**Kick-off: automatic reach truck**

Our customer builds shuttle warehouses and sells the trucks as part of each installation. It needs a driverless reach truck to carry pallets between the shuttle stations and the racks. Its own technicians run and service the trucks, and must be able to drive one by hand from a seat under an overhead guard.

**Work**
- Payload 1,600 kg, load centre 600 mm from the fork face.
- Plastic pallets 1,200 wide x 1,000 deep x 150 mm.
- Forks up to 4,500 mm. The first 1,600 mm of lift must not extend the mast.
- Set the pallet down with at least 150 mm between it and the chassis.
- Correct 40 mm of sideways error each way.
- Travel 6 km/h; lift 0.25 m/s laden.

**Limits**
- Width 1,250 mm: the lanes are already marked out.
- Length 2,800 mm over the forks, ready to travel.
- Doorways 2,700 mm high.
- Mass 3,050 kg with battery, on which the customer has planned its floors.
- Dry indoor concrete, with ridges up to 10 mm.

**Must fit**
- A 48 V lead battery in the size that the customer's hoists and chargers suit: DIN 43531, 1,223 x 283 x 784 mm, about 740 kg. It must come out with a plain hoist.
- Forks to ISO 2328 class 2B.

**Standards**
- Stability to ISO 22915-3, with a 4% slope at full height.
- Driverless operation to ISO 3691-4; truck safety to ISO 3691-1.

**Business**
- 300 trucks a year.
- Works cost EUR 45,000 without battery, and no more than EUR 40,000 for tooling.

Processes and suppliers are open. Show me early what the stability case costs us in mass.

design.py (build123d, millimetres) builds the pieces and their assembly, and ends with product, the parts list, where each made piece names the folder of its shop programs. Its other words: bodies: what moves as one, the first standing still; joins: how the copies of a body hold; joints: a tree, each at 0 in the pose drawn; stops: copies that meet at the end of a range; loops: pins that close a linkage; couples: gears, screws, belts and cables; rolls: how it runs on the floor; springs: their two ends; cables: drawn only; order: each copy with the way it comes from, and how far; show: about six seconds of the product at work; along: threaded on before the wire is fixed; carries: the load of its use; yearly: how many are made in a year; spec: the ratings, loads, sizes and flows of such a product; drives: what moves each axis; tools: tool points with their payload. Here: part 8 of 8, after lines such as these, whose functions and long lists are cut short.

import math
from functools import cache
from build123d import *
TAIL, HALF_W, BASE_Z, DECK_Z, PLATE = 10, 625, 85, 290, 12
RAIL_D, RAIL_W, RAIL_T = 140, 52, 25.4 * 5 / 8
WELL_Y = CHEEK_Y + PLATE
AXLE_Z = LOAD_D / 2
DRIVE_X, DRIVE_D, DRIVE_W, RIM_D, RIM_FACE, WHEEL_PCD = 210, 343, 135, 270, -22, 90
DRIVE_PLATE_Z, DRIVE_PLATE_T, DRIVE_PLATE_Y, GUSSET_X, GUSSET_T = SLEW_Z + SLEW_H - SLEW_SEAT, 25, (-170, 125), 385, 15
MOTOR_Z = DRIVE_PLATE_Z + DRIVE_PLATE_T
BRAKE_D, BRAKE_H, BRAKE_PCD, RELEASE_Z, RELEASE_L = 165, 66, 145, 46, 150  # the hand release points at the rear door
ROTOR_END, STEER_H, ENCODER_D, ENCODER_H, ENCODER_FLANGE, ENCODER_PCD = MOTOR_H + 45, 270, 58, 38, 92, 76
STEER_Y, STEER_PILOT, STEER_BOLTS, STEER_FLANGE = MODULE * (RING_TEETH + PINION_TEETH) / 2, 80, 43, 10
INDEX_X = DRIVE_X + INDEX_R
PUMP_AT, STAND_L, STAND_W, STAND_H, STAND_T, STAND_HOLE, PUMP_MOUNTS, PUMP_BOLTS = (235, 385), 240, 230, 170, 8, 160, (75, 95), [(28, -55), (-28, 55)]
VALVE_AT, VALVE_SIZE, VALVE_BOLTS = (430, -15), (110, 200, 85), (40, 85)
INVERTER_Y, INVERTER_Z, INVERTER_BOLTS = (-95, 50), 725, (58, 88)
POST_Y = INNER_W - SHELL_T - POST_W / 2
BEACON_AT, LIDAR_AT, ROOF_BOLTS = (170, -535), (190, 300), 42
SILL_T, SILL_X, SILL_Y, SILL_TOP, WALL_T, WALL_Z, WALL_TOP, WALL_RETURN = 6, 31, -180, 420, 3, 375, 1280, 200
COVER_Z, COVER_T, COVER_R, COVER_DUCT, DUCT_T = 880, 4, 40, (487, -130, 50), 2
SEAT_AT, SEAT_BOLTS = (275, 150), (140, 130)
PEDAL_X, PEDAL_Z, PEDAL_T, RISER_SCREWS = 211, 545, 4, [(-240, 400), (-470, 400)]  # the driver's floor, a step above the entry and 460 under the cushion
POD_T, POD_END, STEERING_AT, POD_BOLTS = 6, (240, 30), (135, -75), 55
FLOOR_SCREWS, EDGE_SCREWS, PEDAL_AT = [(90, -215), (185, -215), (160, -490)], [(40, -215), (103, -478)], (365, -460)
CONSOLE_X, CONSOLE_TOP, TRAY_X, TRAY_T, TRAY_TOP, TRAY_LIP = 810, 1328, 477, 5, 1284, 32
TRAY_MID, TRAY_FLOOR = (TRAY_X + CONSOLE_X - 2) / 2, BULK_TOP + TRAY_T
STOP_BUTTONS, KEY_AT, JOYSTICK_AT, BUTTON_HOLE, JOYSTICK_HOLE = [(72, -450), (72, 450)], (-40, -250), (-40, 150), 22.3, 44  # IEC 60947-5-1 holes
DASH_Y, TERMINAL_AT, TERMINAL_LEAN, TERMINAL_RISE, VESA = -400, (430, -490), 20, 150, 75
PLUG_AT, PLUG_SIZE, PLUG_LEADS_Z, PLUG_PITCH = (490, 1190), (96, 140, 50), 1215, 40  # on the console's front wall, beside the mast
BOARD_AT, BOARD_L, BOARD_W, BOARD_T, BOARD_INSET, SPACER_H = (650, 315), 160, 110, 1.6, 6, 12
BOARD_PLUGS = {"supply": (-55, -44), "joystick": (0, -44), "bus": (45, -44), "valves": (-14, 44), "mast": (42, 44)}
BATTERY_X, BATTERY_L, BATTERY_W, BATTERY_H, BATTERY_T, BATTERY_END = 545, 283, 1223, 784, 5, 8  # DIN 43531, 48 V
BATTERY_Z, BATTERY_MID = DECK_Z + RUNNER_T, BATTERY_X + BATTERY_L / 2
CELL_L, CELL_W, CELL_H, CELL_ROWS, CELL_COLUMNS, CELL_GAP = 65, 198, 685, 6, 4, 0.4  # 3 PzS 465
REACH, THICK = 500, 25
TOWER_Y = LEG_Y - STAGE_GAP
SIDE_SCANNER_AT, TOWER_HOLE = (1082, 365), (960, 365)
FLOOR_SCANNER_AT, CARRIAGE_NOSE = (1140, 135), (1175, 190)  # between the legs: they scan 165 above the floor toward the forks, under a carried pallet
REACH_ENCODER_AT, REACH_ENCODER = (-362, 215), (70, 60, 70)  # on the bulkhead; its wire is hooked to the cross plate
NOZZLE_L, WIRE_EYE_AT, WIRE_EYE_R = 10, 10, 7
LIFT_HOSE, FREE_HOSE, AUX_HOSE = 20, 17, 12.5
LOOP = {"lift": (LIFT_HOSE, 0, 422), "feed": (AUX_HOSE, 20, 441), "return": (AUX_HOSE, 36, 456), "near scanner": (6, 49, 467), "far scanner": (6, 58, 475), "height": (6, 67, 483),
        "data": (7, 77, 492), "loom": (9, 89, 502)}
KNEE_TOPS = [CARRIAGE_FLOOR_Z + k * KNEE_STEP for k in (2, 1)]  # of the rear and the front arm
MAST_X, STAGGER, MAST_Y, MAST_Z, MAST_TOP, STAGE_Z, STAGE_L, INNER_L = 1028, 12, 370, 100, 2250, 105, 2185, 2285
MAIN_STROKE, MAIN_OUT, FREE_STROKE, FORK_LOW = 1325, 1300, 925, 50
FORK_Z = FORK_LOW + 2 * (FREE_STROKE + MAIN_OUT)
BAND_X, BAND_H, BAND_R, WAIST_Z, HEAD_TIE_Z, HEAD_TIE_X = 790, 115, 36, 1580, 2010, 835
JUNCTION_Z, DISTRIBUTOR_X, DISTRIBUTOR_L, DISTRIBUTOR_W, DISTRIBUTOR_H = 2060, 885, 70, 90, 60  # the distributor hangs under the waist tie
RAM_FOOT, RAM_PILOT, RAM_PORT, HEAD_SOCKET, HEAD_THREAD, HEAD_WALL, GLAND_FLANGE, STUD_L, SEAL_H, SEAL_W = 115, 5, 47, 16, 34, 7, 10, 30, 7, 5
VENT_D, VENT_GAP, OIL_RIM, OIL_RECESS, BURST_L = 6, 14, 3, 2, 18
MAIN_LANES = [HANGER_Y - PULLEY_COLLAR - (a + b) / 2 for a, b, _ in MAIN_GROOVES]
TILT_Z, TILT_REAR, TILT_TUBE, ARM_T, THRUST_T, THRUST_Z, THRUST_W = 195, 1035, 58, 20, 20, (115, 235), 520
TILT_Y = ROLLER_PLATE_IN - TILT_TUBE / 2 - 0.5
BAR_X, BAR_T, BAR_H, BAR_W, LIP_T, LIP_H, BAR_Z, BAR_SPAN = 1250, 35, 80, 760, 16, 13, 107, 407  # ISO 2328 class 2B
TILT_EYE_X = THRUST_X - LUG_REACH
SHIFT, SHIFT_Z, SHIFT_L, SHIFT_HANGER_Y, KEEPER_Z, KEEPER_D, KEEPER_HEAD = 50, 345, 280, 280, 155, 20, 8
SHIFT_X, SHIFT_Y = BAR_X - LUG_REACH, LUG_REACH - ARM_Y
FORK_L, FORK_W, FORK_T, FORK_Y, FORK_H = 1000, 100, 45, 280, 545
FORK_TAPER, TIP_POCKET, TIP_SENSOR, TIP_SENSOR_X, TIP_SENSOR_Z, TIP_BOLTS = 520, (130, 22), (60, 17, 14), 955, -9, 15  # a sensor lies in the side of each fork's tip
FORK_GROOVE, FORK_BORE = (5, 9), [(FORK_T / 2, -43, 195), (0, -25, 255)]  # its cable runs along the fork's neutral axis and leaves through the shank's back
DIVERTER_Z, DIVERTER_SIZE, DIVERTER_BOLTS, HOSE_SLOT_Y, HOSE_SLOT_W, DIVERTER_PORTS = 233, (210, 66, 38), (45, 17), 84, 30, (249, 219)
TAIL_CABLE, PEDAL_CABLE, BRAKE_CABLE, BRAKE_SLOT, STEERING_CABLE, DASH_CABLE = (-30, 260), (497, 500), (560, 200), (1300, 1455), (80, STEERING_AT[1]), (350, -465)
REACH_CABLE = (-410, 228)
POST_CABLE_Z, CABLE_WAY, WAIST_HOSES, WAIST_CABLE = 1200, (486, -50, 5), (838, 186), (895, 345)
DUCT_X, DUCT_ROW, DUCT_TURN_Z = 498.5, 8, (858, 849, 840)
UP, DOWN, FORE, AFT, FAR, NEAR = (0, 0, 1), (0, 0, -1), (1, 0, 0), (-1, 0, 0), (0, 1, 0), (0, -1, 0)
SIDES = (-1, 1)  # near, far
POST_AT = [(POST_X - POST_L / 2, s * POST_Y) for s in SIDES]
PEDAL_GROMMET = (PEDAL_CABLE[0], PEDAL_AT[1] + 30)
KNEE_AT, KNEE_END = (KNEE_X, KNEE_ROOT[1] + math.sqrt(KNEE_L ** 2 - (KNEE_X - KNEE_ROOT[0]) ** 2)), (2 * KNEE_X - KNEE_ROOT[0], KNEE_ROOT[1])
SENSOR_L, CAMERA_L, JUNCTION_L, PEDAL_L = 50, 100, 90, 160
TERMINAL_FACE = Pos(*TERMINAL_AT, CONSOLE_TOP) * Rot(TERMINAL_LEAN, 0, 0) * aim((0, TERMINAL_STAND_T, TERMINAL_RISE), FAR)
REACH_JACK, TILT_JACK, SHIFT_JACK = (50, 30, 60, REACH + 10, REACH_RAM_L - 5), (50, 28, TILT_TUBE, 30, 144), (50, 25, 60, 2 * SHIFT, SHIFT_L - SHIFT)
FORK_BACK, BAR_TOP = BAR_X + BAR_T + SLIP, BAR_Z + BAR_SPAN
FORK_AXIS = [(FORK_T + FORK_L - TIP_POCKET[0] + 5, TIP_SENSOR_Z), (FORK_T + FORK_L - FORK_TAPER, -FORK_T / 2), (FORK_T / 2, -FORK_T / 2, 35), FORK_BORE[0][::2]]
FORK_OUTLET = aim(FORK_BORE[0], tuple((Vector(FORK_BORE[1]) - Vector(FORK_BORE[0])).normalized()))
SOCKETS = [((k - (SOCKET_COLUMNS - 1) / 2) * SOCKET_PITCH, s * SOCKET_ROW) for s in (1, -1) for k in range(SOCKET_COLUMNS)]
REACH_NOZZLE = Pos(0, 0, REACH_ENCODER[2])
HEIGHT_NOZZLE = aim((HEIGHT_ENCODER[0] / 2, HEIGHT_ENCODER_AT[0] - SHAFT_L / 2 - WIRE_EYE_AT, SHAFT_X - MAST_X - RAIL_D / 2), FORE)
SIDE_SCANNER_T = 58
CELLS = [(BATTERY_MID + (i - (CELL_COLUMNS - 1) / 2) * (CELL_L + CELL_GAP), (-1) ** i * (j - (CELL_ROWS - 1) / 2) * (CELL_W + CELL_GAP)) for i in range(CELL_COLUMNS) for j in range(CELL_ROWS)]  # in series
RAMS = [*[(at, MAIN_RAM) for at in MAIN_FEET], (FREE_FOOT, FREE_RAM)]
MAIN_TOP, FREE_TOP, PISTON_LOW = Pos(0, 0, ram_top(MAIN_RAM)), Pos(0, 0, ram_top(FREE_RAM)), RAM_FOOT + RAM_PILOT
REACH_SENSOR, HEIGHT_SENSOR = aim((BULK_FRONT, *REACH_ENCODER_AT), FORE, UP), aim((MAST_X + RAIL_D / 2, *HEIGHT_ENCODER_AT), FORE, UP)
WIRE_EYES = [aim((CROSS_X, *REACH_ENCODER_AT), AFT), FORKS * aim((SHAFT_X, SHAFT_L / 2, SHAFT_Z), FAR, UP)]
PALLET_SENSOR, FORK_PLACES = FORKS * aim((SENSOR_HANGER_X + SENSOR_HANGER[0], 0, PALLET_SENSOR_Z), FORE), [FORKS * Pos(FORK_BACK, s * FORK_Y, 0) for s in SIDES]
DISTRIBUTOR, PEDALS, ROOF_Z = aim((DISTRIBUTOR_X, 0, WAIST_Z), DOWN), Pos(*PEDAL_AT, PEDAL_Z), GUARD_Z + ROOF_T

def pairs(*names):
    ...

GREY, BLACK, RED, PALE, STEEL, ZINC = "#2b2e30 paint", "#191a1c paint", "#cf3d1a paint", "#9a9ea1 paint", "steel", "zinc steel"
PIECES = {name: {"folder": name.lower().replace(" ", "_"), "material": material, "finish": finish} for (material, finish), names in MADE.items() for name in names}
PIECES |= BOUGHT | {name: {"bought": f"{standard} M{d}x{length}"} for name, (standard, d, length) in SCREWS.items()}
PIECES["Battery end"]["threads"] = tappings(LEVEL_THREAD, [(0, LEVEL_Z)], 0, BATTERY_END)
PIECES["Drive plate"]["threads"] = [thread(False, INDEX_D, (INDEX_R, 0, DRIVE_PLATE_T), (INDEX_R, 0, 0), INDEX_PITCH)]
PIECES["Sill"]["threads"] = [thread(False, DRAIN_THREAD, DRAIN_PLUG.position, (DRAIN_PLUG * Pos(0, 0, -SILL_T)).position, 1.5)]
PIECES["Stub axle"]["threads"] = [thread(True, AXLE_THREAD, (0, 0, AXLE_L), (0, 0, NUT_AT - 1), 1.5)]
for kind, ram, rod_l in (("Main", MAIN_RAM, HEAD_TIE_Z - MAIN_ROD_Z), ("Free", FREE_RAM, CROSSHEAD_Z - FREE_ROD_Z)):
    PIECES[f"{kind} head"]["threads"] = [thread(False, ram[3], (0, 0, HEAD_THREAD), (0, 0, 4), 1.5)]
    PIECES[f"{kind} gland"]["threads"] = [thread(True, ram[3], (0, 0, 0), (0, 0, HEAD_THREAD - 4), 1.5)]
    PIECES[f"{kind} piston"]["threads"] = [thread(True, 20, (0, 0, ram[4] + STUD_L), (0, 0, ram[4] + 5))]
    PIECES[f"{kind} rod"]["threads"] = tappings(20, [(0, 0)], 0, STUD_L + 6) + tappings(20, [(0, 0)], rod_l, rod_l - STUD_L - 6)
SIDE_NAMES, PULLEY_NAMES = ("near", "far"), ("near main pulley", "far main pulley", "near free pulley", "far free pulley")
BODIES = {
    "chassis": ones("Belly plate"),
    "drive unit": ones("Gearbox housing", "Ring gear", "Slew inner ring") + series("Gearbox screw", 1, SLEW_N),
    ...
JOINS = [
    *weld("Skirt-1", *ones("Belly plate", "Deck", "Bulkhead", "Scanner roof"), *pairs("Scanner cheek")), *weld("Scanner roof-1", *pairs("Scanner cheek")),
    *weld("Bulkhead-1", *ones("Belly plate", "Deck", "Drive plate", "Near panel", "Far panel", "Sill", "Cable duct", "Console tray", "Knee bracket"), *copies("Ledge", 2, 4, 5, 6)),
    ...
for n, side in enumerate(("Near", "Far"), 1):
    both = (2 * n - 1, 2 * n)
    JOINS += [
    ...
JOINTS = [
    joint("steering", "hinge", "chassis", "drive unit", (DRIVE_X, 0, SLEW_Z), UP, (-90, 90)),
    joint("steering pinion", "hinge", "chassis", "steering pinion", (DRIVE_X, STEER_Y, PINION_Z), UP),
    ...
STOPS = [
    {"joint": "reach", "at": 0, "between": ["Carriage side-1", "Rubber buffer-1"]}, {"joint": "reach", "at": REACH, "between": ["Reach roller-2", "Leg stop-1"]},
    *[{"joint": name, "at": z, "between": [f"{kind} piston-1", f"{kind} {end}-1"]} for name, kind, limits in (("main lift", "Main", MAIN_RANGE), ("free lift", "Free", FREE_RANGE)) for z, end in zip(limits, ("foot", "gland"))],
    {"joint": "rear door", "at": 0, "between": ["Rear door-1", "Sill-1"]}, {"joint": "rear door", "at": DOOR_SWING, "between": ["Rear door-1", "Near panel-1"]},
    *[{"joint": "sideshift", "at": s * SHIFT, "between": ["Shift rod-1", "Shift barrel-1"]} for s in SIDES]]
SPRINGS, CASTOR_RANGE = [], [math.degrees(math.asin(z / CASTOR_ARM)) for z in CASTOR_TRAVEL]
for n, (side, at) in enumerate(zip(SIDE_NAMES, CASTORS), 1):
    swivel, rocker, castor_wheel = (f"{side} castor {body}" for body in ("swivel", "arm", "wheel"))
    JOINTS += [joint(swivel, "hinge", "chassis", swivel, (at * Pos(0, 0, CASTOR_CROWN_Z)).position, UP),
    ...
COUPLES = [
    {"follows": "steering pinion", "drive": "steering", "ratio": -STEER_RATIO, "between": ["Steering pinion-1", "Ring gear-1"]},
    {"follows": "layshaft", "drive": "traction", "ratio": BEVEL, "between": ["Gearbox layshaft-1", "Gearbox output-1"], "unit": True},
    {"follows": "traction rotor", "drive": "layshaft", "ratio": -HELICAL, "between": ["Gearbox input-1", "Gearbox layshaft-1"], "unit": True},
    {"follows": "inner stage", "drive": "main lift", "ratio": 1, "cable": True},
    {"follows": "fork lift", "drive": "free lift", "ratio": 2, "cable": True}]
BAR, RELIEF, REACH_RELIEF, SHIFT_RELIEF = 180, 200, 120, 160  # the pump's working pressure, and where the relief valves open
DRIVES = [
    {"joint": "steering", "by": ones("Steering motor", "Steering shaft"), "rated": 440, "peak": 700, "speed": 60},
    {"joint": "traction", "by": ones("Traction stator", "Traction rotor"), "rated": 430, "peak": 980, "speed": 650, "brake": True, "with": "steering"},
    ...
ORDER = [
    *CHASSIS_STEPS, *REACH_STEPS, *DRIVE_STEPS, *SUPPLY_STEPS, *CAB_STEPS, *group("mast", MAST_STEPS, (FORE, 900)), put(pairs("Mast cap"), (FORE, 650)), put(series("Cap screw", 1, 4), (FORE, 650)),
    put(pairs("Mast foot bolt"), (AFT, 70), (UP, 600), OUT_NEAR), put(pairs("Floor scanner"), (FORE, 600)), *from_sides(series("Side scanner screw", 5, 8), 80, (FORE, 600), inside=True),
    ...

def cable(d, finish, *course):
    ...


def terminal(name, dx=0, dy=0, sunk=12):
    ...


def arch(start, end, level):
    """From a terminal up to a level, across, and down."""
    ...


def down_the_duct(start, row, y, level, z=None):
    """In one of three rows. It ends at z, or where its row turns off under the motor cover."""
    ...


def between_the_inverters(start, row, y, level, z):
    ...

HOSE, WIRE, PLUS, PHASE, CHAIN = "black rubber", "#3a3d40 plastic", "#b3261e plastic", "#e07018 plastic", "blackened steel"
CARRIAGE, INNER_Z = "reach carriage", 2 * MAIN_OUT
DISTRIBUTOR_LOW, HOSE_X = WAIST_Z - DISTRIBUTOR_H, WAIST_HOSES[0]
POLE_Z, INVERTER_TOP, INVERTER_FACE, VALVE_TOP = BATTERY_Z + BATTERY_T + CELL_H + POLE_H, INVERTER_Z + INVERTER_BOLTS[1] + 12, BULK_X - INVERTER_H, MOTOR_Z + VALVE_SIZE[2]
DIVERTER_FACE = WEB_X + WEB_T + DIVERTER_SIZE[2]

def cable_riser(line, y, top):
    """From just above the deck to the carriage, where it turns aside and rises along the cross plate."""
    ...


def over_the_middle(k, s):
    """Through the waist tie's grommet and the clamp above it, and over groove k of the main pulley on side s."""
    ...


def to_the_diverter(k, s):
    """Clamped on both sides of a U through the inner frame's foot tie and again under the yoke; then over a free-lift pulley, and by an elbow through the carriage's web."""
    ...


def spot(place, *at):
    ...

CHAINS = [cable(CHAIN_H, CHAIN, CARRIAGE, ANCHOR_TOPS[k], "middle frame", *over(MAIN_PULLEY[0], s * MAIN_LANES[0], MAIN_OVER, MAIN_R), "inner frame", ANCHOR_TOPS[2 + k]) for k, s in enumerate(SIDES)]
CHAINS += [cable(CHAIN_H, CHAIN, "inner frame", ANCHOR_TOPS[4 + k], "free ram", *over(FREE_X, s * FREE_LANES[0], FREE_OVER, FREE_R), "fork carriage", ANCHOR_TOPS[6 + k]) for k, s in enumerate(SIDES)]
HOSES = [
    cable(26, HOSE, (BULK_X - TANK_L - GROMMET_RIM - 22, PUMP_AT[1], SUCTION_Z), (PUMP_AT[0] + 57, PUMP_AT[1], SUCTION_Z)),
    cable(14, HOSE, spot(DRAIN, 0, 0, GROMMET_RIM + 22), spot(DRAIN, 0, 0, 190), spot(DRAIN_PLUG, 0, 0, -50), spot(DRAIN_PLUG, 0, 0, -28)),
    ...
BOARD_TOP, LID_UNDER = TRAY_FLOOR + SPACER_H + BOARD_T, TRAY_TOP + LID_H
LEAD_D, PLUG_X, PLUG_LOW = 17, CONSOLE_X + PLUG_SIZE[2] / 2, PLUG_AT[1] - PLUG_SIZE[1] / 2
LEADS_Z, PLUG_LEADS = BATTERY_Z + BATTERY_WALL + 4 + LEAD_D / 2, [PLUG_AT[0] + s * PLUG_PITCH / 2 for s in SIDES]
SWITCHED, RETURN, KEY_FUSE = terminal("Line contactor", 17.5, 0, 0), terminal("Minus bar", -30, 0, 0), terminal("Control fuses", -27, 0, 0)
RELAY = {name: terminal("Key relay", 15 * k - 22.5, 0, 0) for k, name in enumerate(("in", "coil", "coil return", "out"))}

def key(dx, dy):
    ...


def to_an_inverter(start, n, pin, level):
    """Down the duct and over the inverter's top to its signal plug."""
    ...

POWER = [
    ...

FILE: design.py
    *[cable(13, PHASE, (INVERTER_FACE - 8, INVERTER_Y[1] + 30 * k, INVERTER_Z), (350, INVERTER_Y[1] + 30 * k, 729 + 18 * k), (350, PUMP_AT[1] - 35, 729 + 18 * k)) for k in (-1, 0, 1)],
    cable(7, PLUS, *arch(terminal("Line contactor", 17.5, 25), terminal("Control fuses", 9, 0, 0), 1264)), cable(7, PLUS, *arch(terminal("Control fuses", 27, 0, 0), terminal("Steering controller", -64, 0, 0), 1180)),
    cable(7, WIRE, *arch(terminal("Minus bar", 10, 0, 0), terminal("Steering controller", -32, 0, 0), 1229)),
    cable(10, PHASE, *down_the_duct(terminal("Steering controller", 0, 0, 0), 1, 10, 1194), *[(*p, DUCT_TURN_Z[1]) for p in ((400, 10), (305, STEER_Y))], (305, STEER_Y, 720), (DRIVE_X + 50, STEER_Y, 720)),
    # the key line
    cable(7, PLUS, *arch(terminal("Main fuse", -22.5, 0, 0), terminal("Control fuses", -9, 0, 0), 1166)), cable(7, PLUS, *arch(KEY_FUSE, RELAY["in"], 1264)),
    cable(5, PLUS, *arch(KEY_FUSE, key(-5, -3), 1240)), cable(5, PLUS, *arch(key(5, -3), RELAY["coil"], 1236)), cable(5, WIRE, *arch(RELAY["coil return"], terminal("Minus bar", -10, 0, 0), 1173)),
    cable(7, PLUS, *arch(RELAY["out"], terminal("Converter", -76, -30, 0), 1194)), cable(7, WIRE, *arch(terminal("Minus bar", -10, 0, 0), terminal("Converter", -76, 0, 0), 1187)),
    *[cable(5, PLUS, *to_an_inverter(RELAY["out"], n, 0, level)) for n, level in ((0, 1173), (1, 1173))], cable(5, PLUS, *arch(RELAY["out"], terminal("Steering controller", -64, 35), 1173))]


# The filling hose runs over every cell's plug, row by row, and from the battery's rear wall over the leads to the water coupling in the battery plug.
# That free end is 380 long, and needs 130 with the battery drawn out.
FILL_Z, FILL_X, FILL_ROWS, FILL_OVER = BATTERY_Z + BATTERY_T + CELL_H + 18, (CELLS[-1][0] + 25, CELLS[0][0] - 25), [y for x, y in CELLS[:CELL_ROWS]], LEADS_Z + 13
FILLING = cable(8, "#dfe6e8 plastic", (CELLS[0][0], FILL_ROWS[0], FILL_Z), *[(FILL_X[j % 2], y, FILL_Z) for j in range(CELL_ROWS - 1) for y in FILL_ROWS[j:j + 2]], (FILL_X[1], FILL_ROWS[-1], FILL_Z),
                (FILL_X[1], PLUG_AT[0], FILL_OVER), (PLUG_X + 10, PLUG_AT[0], FILL_OVER), (PLUG_X + 10, PLUG_AT[0], PLUG_LOW))
# the safety controller's sockets: the far row, then the near row, each from the rear
SAFETY = ["spring brake", "travel", "near scanner", "far scanner", "height", "far brake", "index", "seat", "steering", "valve board", "steering torque", "supply",
          "traction torque", "pedals", "tail scanner", "reach", "near brake", "pump torque", "key", "contactor", "computer", "near stop", "far stop"]


def safety(name):
    return terminal("Safety controller", *SOCKETS[SAFETY.index(name)], 0)


def computer(k):
    return terminal("Vehicle computer", 90 if k < 4 else -90, 36 * (k % 4) - 54, 0)


def board(plug):
    return (BOARD_AT[0] + BOARD_PLUGS[plug][0], BOARD_AT[1] + BOARD_PLUGS[plug][1], BOARD_TOP)


def to_the_roof(start, s, *ending):
    x, y = POST_AT[(s + 1) // 2]
    return [start, (*start[:2], POST_CABLE_Z), (540, y, POST_CABLE_Z), (x, y, POST_CABLE_Z), (x, y, ROOF_Z + 24), *ending]


def to_the_base(start, y, level, aside, z):
    """Down through the deck on the near side of the hose knee's lines."""
    return [*between_the_inverters(start, 1, y, level, DRIVE_PLATE_Z - 15), (497, aside, DECK_Z + 50), (497, aside, z)]


def from_the_tip(at, s):
    """Along the fork's groove, out of its back and behind the carrier's posts to a socket of the camera."""
    groove = [(*spot(at, x, FORK_BORE[0][1], z), *r) for x, z, *r in [(TIP_SENSOR_X - TIP_SENSOR[0] / 2, TIP_SENSOR_Z), *FORK_AXIS[1:]]]
    behind = [(x, s * y, FORK_Z + 243) for x, y in ((CAMERA_X, 180), (BAR_X - 4, 155), (BAR_X - 4, 70))]
    return ["fork carrier", *groove, spot(at * FORK_OUTLET, 0, 0, 110), *behind, (CAMERA_X, s * 66, FORK_Z + 215), (CAMERA_X, s * CAMERA_L / 2, FORK_Z + 215)]


CAMERA_X, CAMERA_TOP = BAR_X + BAR_T / 2, FORK_Z + BAR_Z + BAR_H + 42
SCANNER_Y, SLOT_Y, JUNCTION_LOW, DIVERTER_TOP = TOWER_Y + SIDE_SCANNER_T / 2, WELL_Y - 2.5, JUNCTION_Z - JUNCTION_L / 2, FORK_Z + DIVERTER_Z + DIVERTER_SIZE[1] / 2
SIGNALS = [
    cable(7, WIRE, *arch(terminal("Converter", 76, -30, 0), safety("supply"), 1201)), cable(7, WIRE, *arch(terminal("Converter", 76, 0, 0), computer(0), 1264)), cable(6, WIRE, *arch(computer(1), safety("computer"), 1201)),
    *[cable(6, WIRE, *arch((TRAY_MID + x, y, LID_UNDER - 50), safety(f"{side} stop"), 1250)) for side, (x, y) in zip(SIDE_NAMES, STOP_BUTTONS)],
    cable(5, WIRE, *arch(key(0, 5), safety("key"), 1236)), cable(6, WIRE, *arch(safety("contactor"), terminal("Line contactor", 0, -28), 1215)),
    cable(8, WIRE, *arch(safety("valve board"), board("supply"), 1271)), cable(6, WIRE, *arch((TRAY_MID + JOYSTICK_AT[0], JOYSTICK_AT[1], LID_UNDER - 45), board("joystick"), 1173)),
    cable(6, WIRE, *arch(board("bus"), terminal("Steering controller", 32, 0, 0), 1229)), cable(5, WIRE, *arch(safety("steering torque"), terminal("Steering controller", 64, 0, 0), 1243)),
    *[cable(6, WIRE, *to_an_inverter(computer(2 + n), n, 1, level)) for n, level in ((0, 1208), (1, 1201))],
    *[cable(5, WIRE, *to_an_inverter(safety(name), n, 2, level)) for n, name, level in ((0, "traction torque", 1194), (1, "pump torque", 1229))],
    cable(6, WIRE, *down_the_duct(safety("spring brake"), 1, -62, 1201), (345, -62, DUCT_TURN_Z[1]), (345, 0, 808), (DRIVE_X + BRAKE_D / 2, 0, 808)),
    cable(6, WIRE, *down_the_duct(safety("travel"), 0, -62, 1208), (310, -62, DUCT_TURN_Z[0]), (270, 0, 848), (DRIVE_X + ENCODER_D / 2, 0, 848)),
    cable(6, WIRE, *down_the_duct(safety("steering"), 0, 14, 1271), *[(*p, DUCT_TURN_Z[0]) for p in ((385, 14), (280, STEER_Y))], (280, STEER_Y, 768), (DRIVE_X + ENCODER_D / 2, STEER_Y, 768)),
    cable(6, WIRE, (INVERTER_FACE - 12, INVERTER_Y[0] - 20, 788), (345, INVERTER_Y[0] - 20, 788), (345, -52, 753), (DRIVE_X + 90, -52, 753)),
    cable(6, WIRE, (INVERTER_FACE - 12, INVERTER_Y[1] + 20, 790), (335, INVERTER_Y[1] + 20, 790), (335, 200, 823), (335, PUMP_AT[1] - 37, 823)),
    cable(5, WIRE, *between_the_inverters(safety("index"), 0, -15, 1271, 622), (INDEX_X, 0, 622), (INDEX_X, 0, MOTOR_Z + 22)),
    cable(6, WIRE, *down_the_duct(terminal("Steering controller", 64, 35), 0, STEERING_CABLE[1], 1236), (*STEERING_CABLE, DUCT_TURN_Z[0]), (*STEERING_CABLE, 1235), (*STEERING_AT, 1235), (*STEERING_AT, WALL_TOP + POD_T)),
    cable(5, WIRE, *down_the_duct(safety("seat"), 0, 2, 1208), *[(*p, DUCT_TURN_Z[0]) for p in ((370, 2), SEAT_AT)], (*SEAT_AT, COVER_Z + 35)),
    cable(9, WIRE, *between_the_inverters(board("valves"), 0, -7, 1222, 740), (VALVE_AT[0] + 22, VALVE_AT[1] - 22, 660), (VALVE_AT[0] + 22, VALVE_AT[1] - 22, VALVE_TOP + 45)),
    cable(6, WIRE, *between_the_inverters(safety("pedals"), 1, -43, 1222, PEDAL_CABLE[1]), (*PEDAL_GROMMET, PEDAL_CABLE[1]), (*PEDAL_GROMMET, PEDAL_Z + 24), (PEDAL_AT[0] + PEDAL_L / 2, PEDAL_GROMMET[1], PEDAL_Z + 10)),
    cable(6, WIRE, *to_the_base(safety("tail scanner"), -36, 1201, -96, TAIL_CABLE[1] - 6), (497, -205, TAIL_CABLE[1]), (45, -205, TAIL_CABLE[1]), (45, *TAIL_CABLE), (TAIL, *TAIL_CABLE)),
    cable(5, WIRE, *to_the_base(safety("reach"), -29.5, 1222, -86, REACH_CABLE[1]), (497, *REACH_CABLE), (560, *REACH_CABLE), (560, REACH_ENCODER_AT[0] - REACH_ENCODER[1] / 2, REACH_CABLE[1])),
    *[cable(5, WIRE, *start, (495, s * BRAKE_CABLE[0], BRAKE_CABLE[1]), (1100, s * BRAKE_CABLE[0], BRAKE_CABLE[1]), (1250, s * 530, AXLE_Z), (1340, s * SLOT_Y, AXLE_Z), (BRAKE_SLOT[1] - 6, s * SLOT_Y, AXLE_Z))
      for s, start in zip(SIDES, (to_the_base(safety("near brake"), -24, 1243, -76, BRAKE_CABLE[1]), between_the_inverters(safety("far brake"), 0, -22, 1215, BRAKE_CABLE[1])))],
    cable(5, WIRE, *to_the_roof(computer(5), -1, (256, BEACON_AT[1], ROOF_Z + 24), (BEACON_AT[0] + 60, BEACON_AT[1], ROOF_Z + 24))),
    cable(6, WIRE, *arch(computer(6), (560, 480, POST_CABLE_Z + 30), 1268)[:3], *to_the_roof((560, 530, 0), 1, (LIDAR_AT[0] + 21, LIDAR_AT[1] + 28, ROOF_Z + 24))[2:]),

    cable(6, WIRE, computer(7), (*computer(7)[:2], POST_CABLE_Z + 6), (535, -POST_Y, POST_CABLE_Z + 6), (440, -POST_Y, POST_CABLE_Z + 6), (*DASH_CABLE, POST_CABLE_Z + 6), (*DASH_CABLE, CONSOLE_TOP + 14),
          spot(TERMINAL_FACE, DASH_CABLE[0] - TERMINAL_AT[0], 60, 24)),
    *[cable(LOOP[line][0], WIRE, *between_the_inverters(start, 1, lane, level, 400), *cable_riser(line, y, 540), (x, 100, 600), (x, 280, 740), (end, WAIST_CABLE[1] + 5, 900), (end, WAIST_CABLE[1] + 5, JUNCTION_LOW))
      for line, start, lane, level, y, x, end in (("loom", board("mast"), -9, 1215, 8, 857, 905), ("data", computer(4), -17.5, 1264, 20, 847, 892))],
    cable(AUX_HOSE, WIRE, CARRIAGE, (905, WAIST_CABLE[1] - 6, JUNCTION_LOW), (905, WAIST_CABLE[1] - 6, WAIST_Z - 110), (HOSE_X, MAIN_LANES[2] - 16, WAIST_Z - 110), *over_the_middle(2, 1), *to_the_diverter(2, 1)),
    cable(5, WIRE, CARRIAGE, (890, WAIST_CABLE[1] - 5, JUNCTION_LOW), (890, WAIST_CABLE[1] - 5, WAIST_Z - 75), (862, 300, WAIST_Z - 75), (862, 100, WAIST_Z - 35), (862, DISTRIBUTOR_W / 2, WAIST_Z - 35)),
    *[cable(6, WIRE, *between_the_inverters(safety(line), 0, lane, level, 400), *cable_riser(line, y, 340), (857, s * 115, TOWER_HOLE[1]), (857, s * 200, TOWER_HOLE[1]), (900, s * 300, TOWER_HOLE[1]),
            (915, s * 395, TOWER_HOLE[1]), (TOWER_HOLE[0], s * 395, TOWER_HOLE[1]), (TOWER_HOLE[0], s * SCANNER_Y, TOWER_HOLE[1]), (SIDE_SCANNER_AT[0] - 30, s * SCANNER_Y, TOWER_HOLE[1]))
      for s, line, lane, level, y in ((-1, "near scanner", -43, 1215, -90), (1, "far scanner", -36, 1229, 39))],
    cable(6, WIRE, *between_the_inverters(safety("height"), 0, -29, 1201, 400), *cable_riser("height", 30, 360), (857, 115, 385), (857, 200, 385), (900, 300, 385), (915, MAST_Y + 12, 385),
          (1050, MAST_Y + 12, 300), (MAST_X + RAIL_D / 2, MAST_Y + 12, 300)),
    *[cable(6, WIRE, CARRIAGE, (SIDE_SCANNER_AT[0] - 30, s * SCANNER_Y, 355), (970, s * SCANNER_Y, 355), (970, s * 395, 355), (970, s * 395, 125), (FLOOR_SCANNER_AT[0] - 30, s * 395, 125)) for s in SIDES],
    cable(4, WIRE, "fork carrier", spot(PALLET_SENSOR, 0, 15, 20), spot(PALLET_SENSOR, 0, 40, 20), (1293, 0, FORK_Z + 95), (1293, 0, CAMERA_TOP + 14), (CAMERA_X, 0, CAMERA_TOP + 14), (CAMERA_X, 0, CAMERA_TOP)),
    *[cable(4, WIRE, *from_the_tip(at, s)) for at, s in zip(FORK_PLACES, SIDES)],
    *[cable(4, WIRE, "fork carriage", (1192, s * 75, DIVERTER_TOP), (1192, s * 75, DIVERTER_TOP + 24), (1192, s * 126, DIVERTER_TOP + 24), (1192, s * 126, FORK_Z + 232), (1104, s * 130, FORK_Z + 240),
            f"{side} tilt barrel", (1104, s * 135, FORK_Z + 221)) for side, s in zip(SIDE_NAMES, SIDES)],
    cable(4, WIRE, "fork carriage", (1200, -45, DIVERTER_TOP), (1200, -45, DIVERTER_TOP + 24), "tilt frame", (SHIFT_X, -100, DIVERTER_TOP + 24), (SHIFT_X, -100, FORK_Z + SHIFT_Z - SHIFT_JACK[2] / 2)),
    cable(6, WIRE, "fork carriage", (DIVERTER_FACE, -70, FORK_Z + 245), (1235, -70, FORK_Z + 245), (1245, -70, FORK_Z + 310), "fork carrier", (CAMERA_X, -40, FORK_Z + 300), (CAMERA_X, -40, CAMERA_TOP))]
# the encoders' measuring wires, which their drums wind in
WIRES = [cable(1, STEEL, spot(REACH_SENSOR * REACH_NOZZLE, 0, 0, NOZZLE_L), CARRIAGE, spot(WIRE_EYES[0], 0, 0, WIRE_EYE_AT + WIRE_EYE_R)),
         cable(1, STEEL, CARRIAGE, spot(HEIGHT_SENSOR * HEIGHT_NOZZLE, 0, 0, NOZZLE_L), "tilt frame", spot(WIRE_EYES[1], -WIRE_EYE_R, 0, WIRE_EYE_AT))]
CABLES = [*CHAINS, *HOSES, FILLING, *POWER, *SIGNALS, *WIRES]

PAYLOAD, LOAD_CENTRE = 1600, (FORK_BACK + FORK_T + 600, 0, FORK_Z)
product = {
    "name": "Automatic reach truck", "yearly": 300, "pieces": PIECES, "bodies": BODIES, "joins": JOINS, "joints": JOINTS, "stops": STOPS, "springs": SPRINGS, "couples": COUPLES, "drives": DRIVES, "cables": CABLES, "order": ORDER,
    "loops": [{"between": [f"{side} tilt rod", "tilt frame"], "at": [TILT_EYE_X, s * TILT_Y, FORK_Z + TILT_Z], "axis": list(FAR)} for side, s in zip(SIDE_NAMES, SIDES)]
    + [{"between": ["front knee arm", "reach carriage"], "at": [*KNEE_END, KNEE_TOPS[1]], "axis": list(UP)}],
    "rolls": {"along": list(FORE), "wheels": [["traction", "Drive tyre-1"], ["near load wheel", "Load tyre-1"], ["far load wheel", "Load tyre-2"],
                                              ["near castor wheel", "Castor tyre-1"], ["far castor wheel", "Castor tyre-2"]], "driven_by": "traction"},
    "tools": [{"on": "Fork-1", "at": list(LOAD_CENTRE), "payload_kg": PAYLOAD}],
    "carries": [{"on": pairs("Fork"), "newtons": PAYLOAD * 9.81}],
    "spec": {"grams": 3050000, "volts": 48, "size": [None, 2 * HALF_W, None], "loads": [{"in": f"{kind} barrel-1", "bar": RELIEF} for kind in ("Main", "Free")],
             "flows": [{"of": "oil", "bar": RELIEF, "bore": 8, "in": list((at * Pos(ram[0] / 2 + ram[2] + BURST_L - 4, 0, RAM_PORT)).position), "out": list((at * Pos(0, 0, PISTON_LOW + 20)).position)}
                       for at, ram in RAMS[::2]]},
    "show": [{"move": {"reach": REACH, "sideshift": SHIFT, "tilt": -1}, "seconds": 1.5}, {"move": {"main lift": 20, "tilt": 3}, "seconds": 0.8}, {"move": {"reach": 0, "sideshift": 0}, "seconds": 1.2},
             {"move": {"main lift": -MAIN_OUT}, "seconds": 1.5}, {"move": {"free lift": 200 - FREE_STROKE}, "seconds": 1}, {"move": {"traction": -360}, "seconds": 1.2}, {"move": {"steering": 90}, "seconds": 0.8}]}
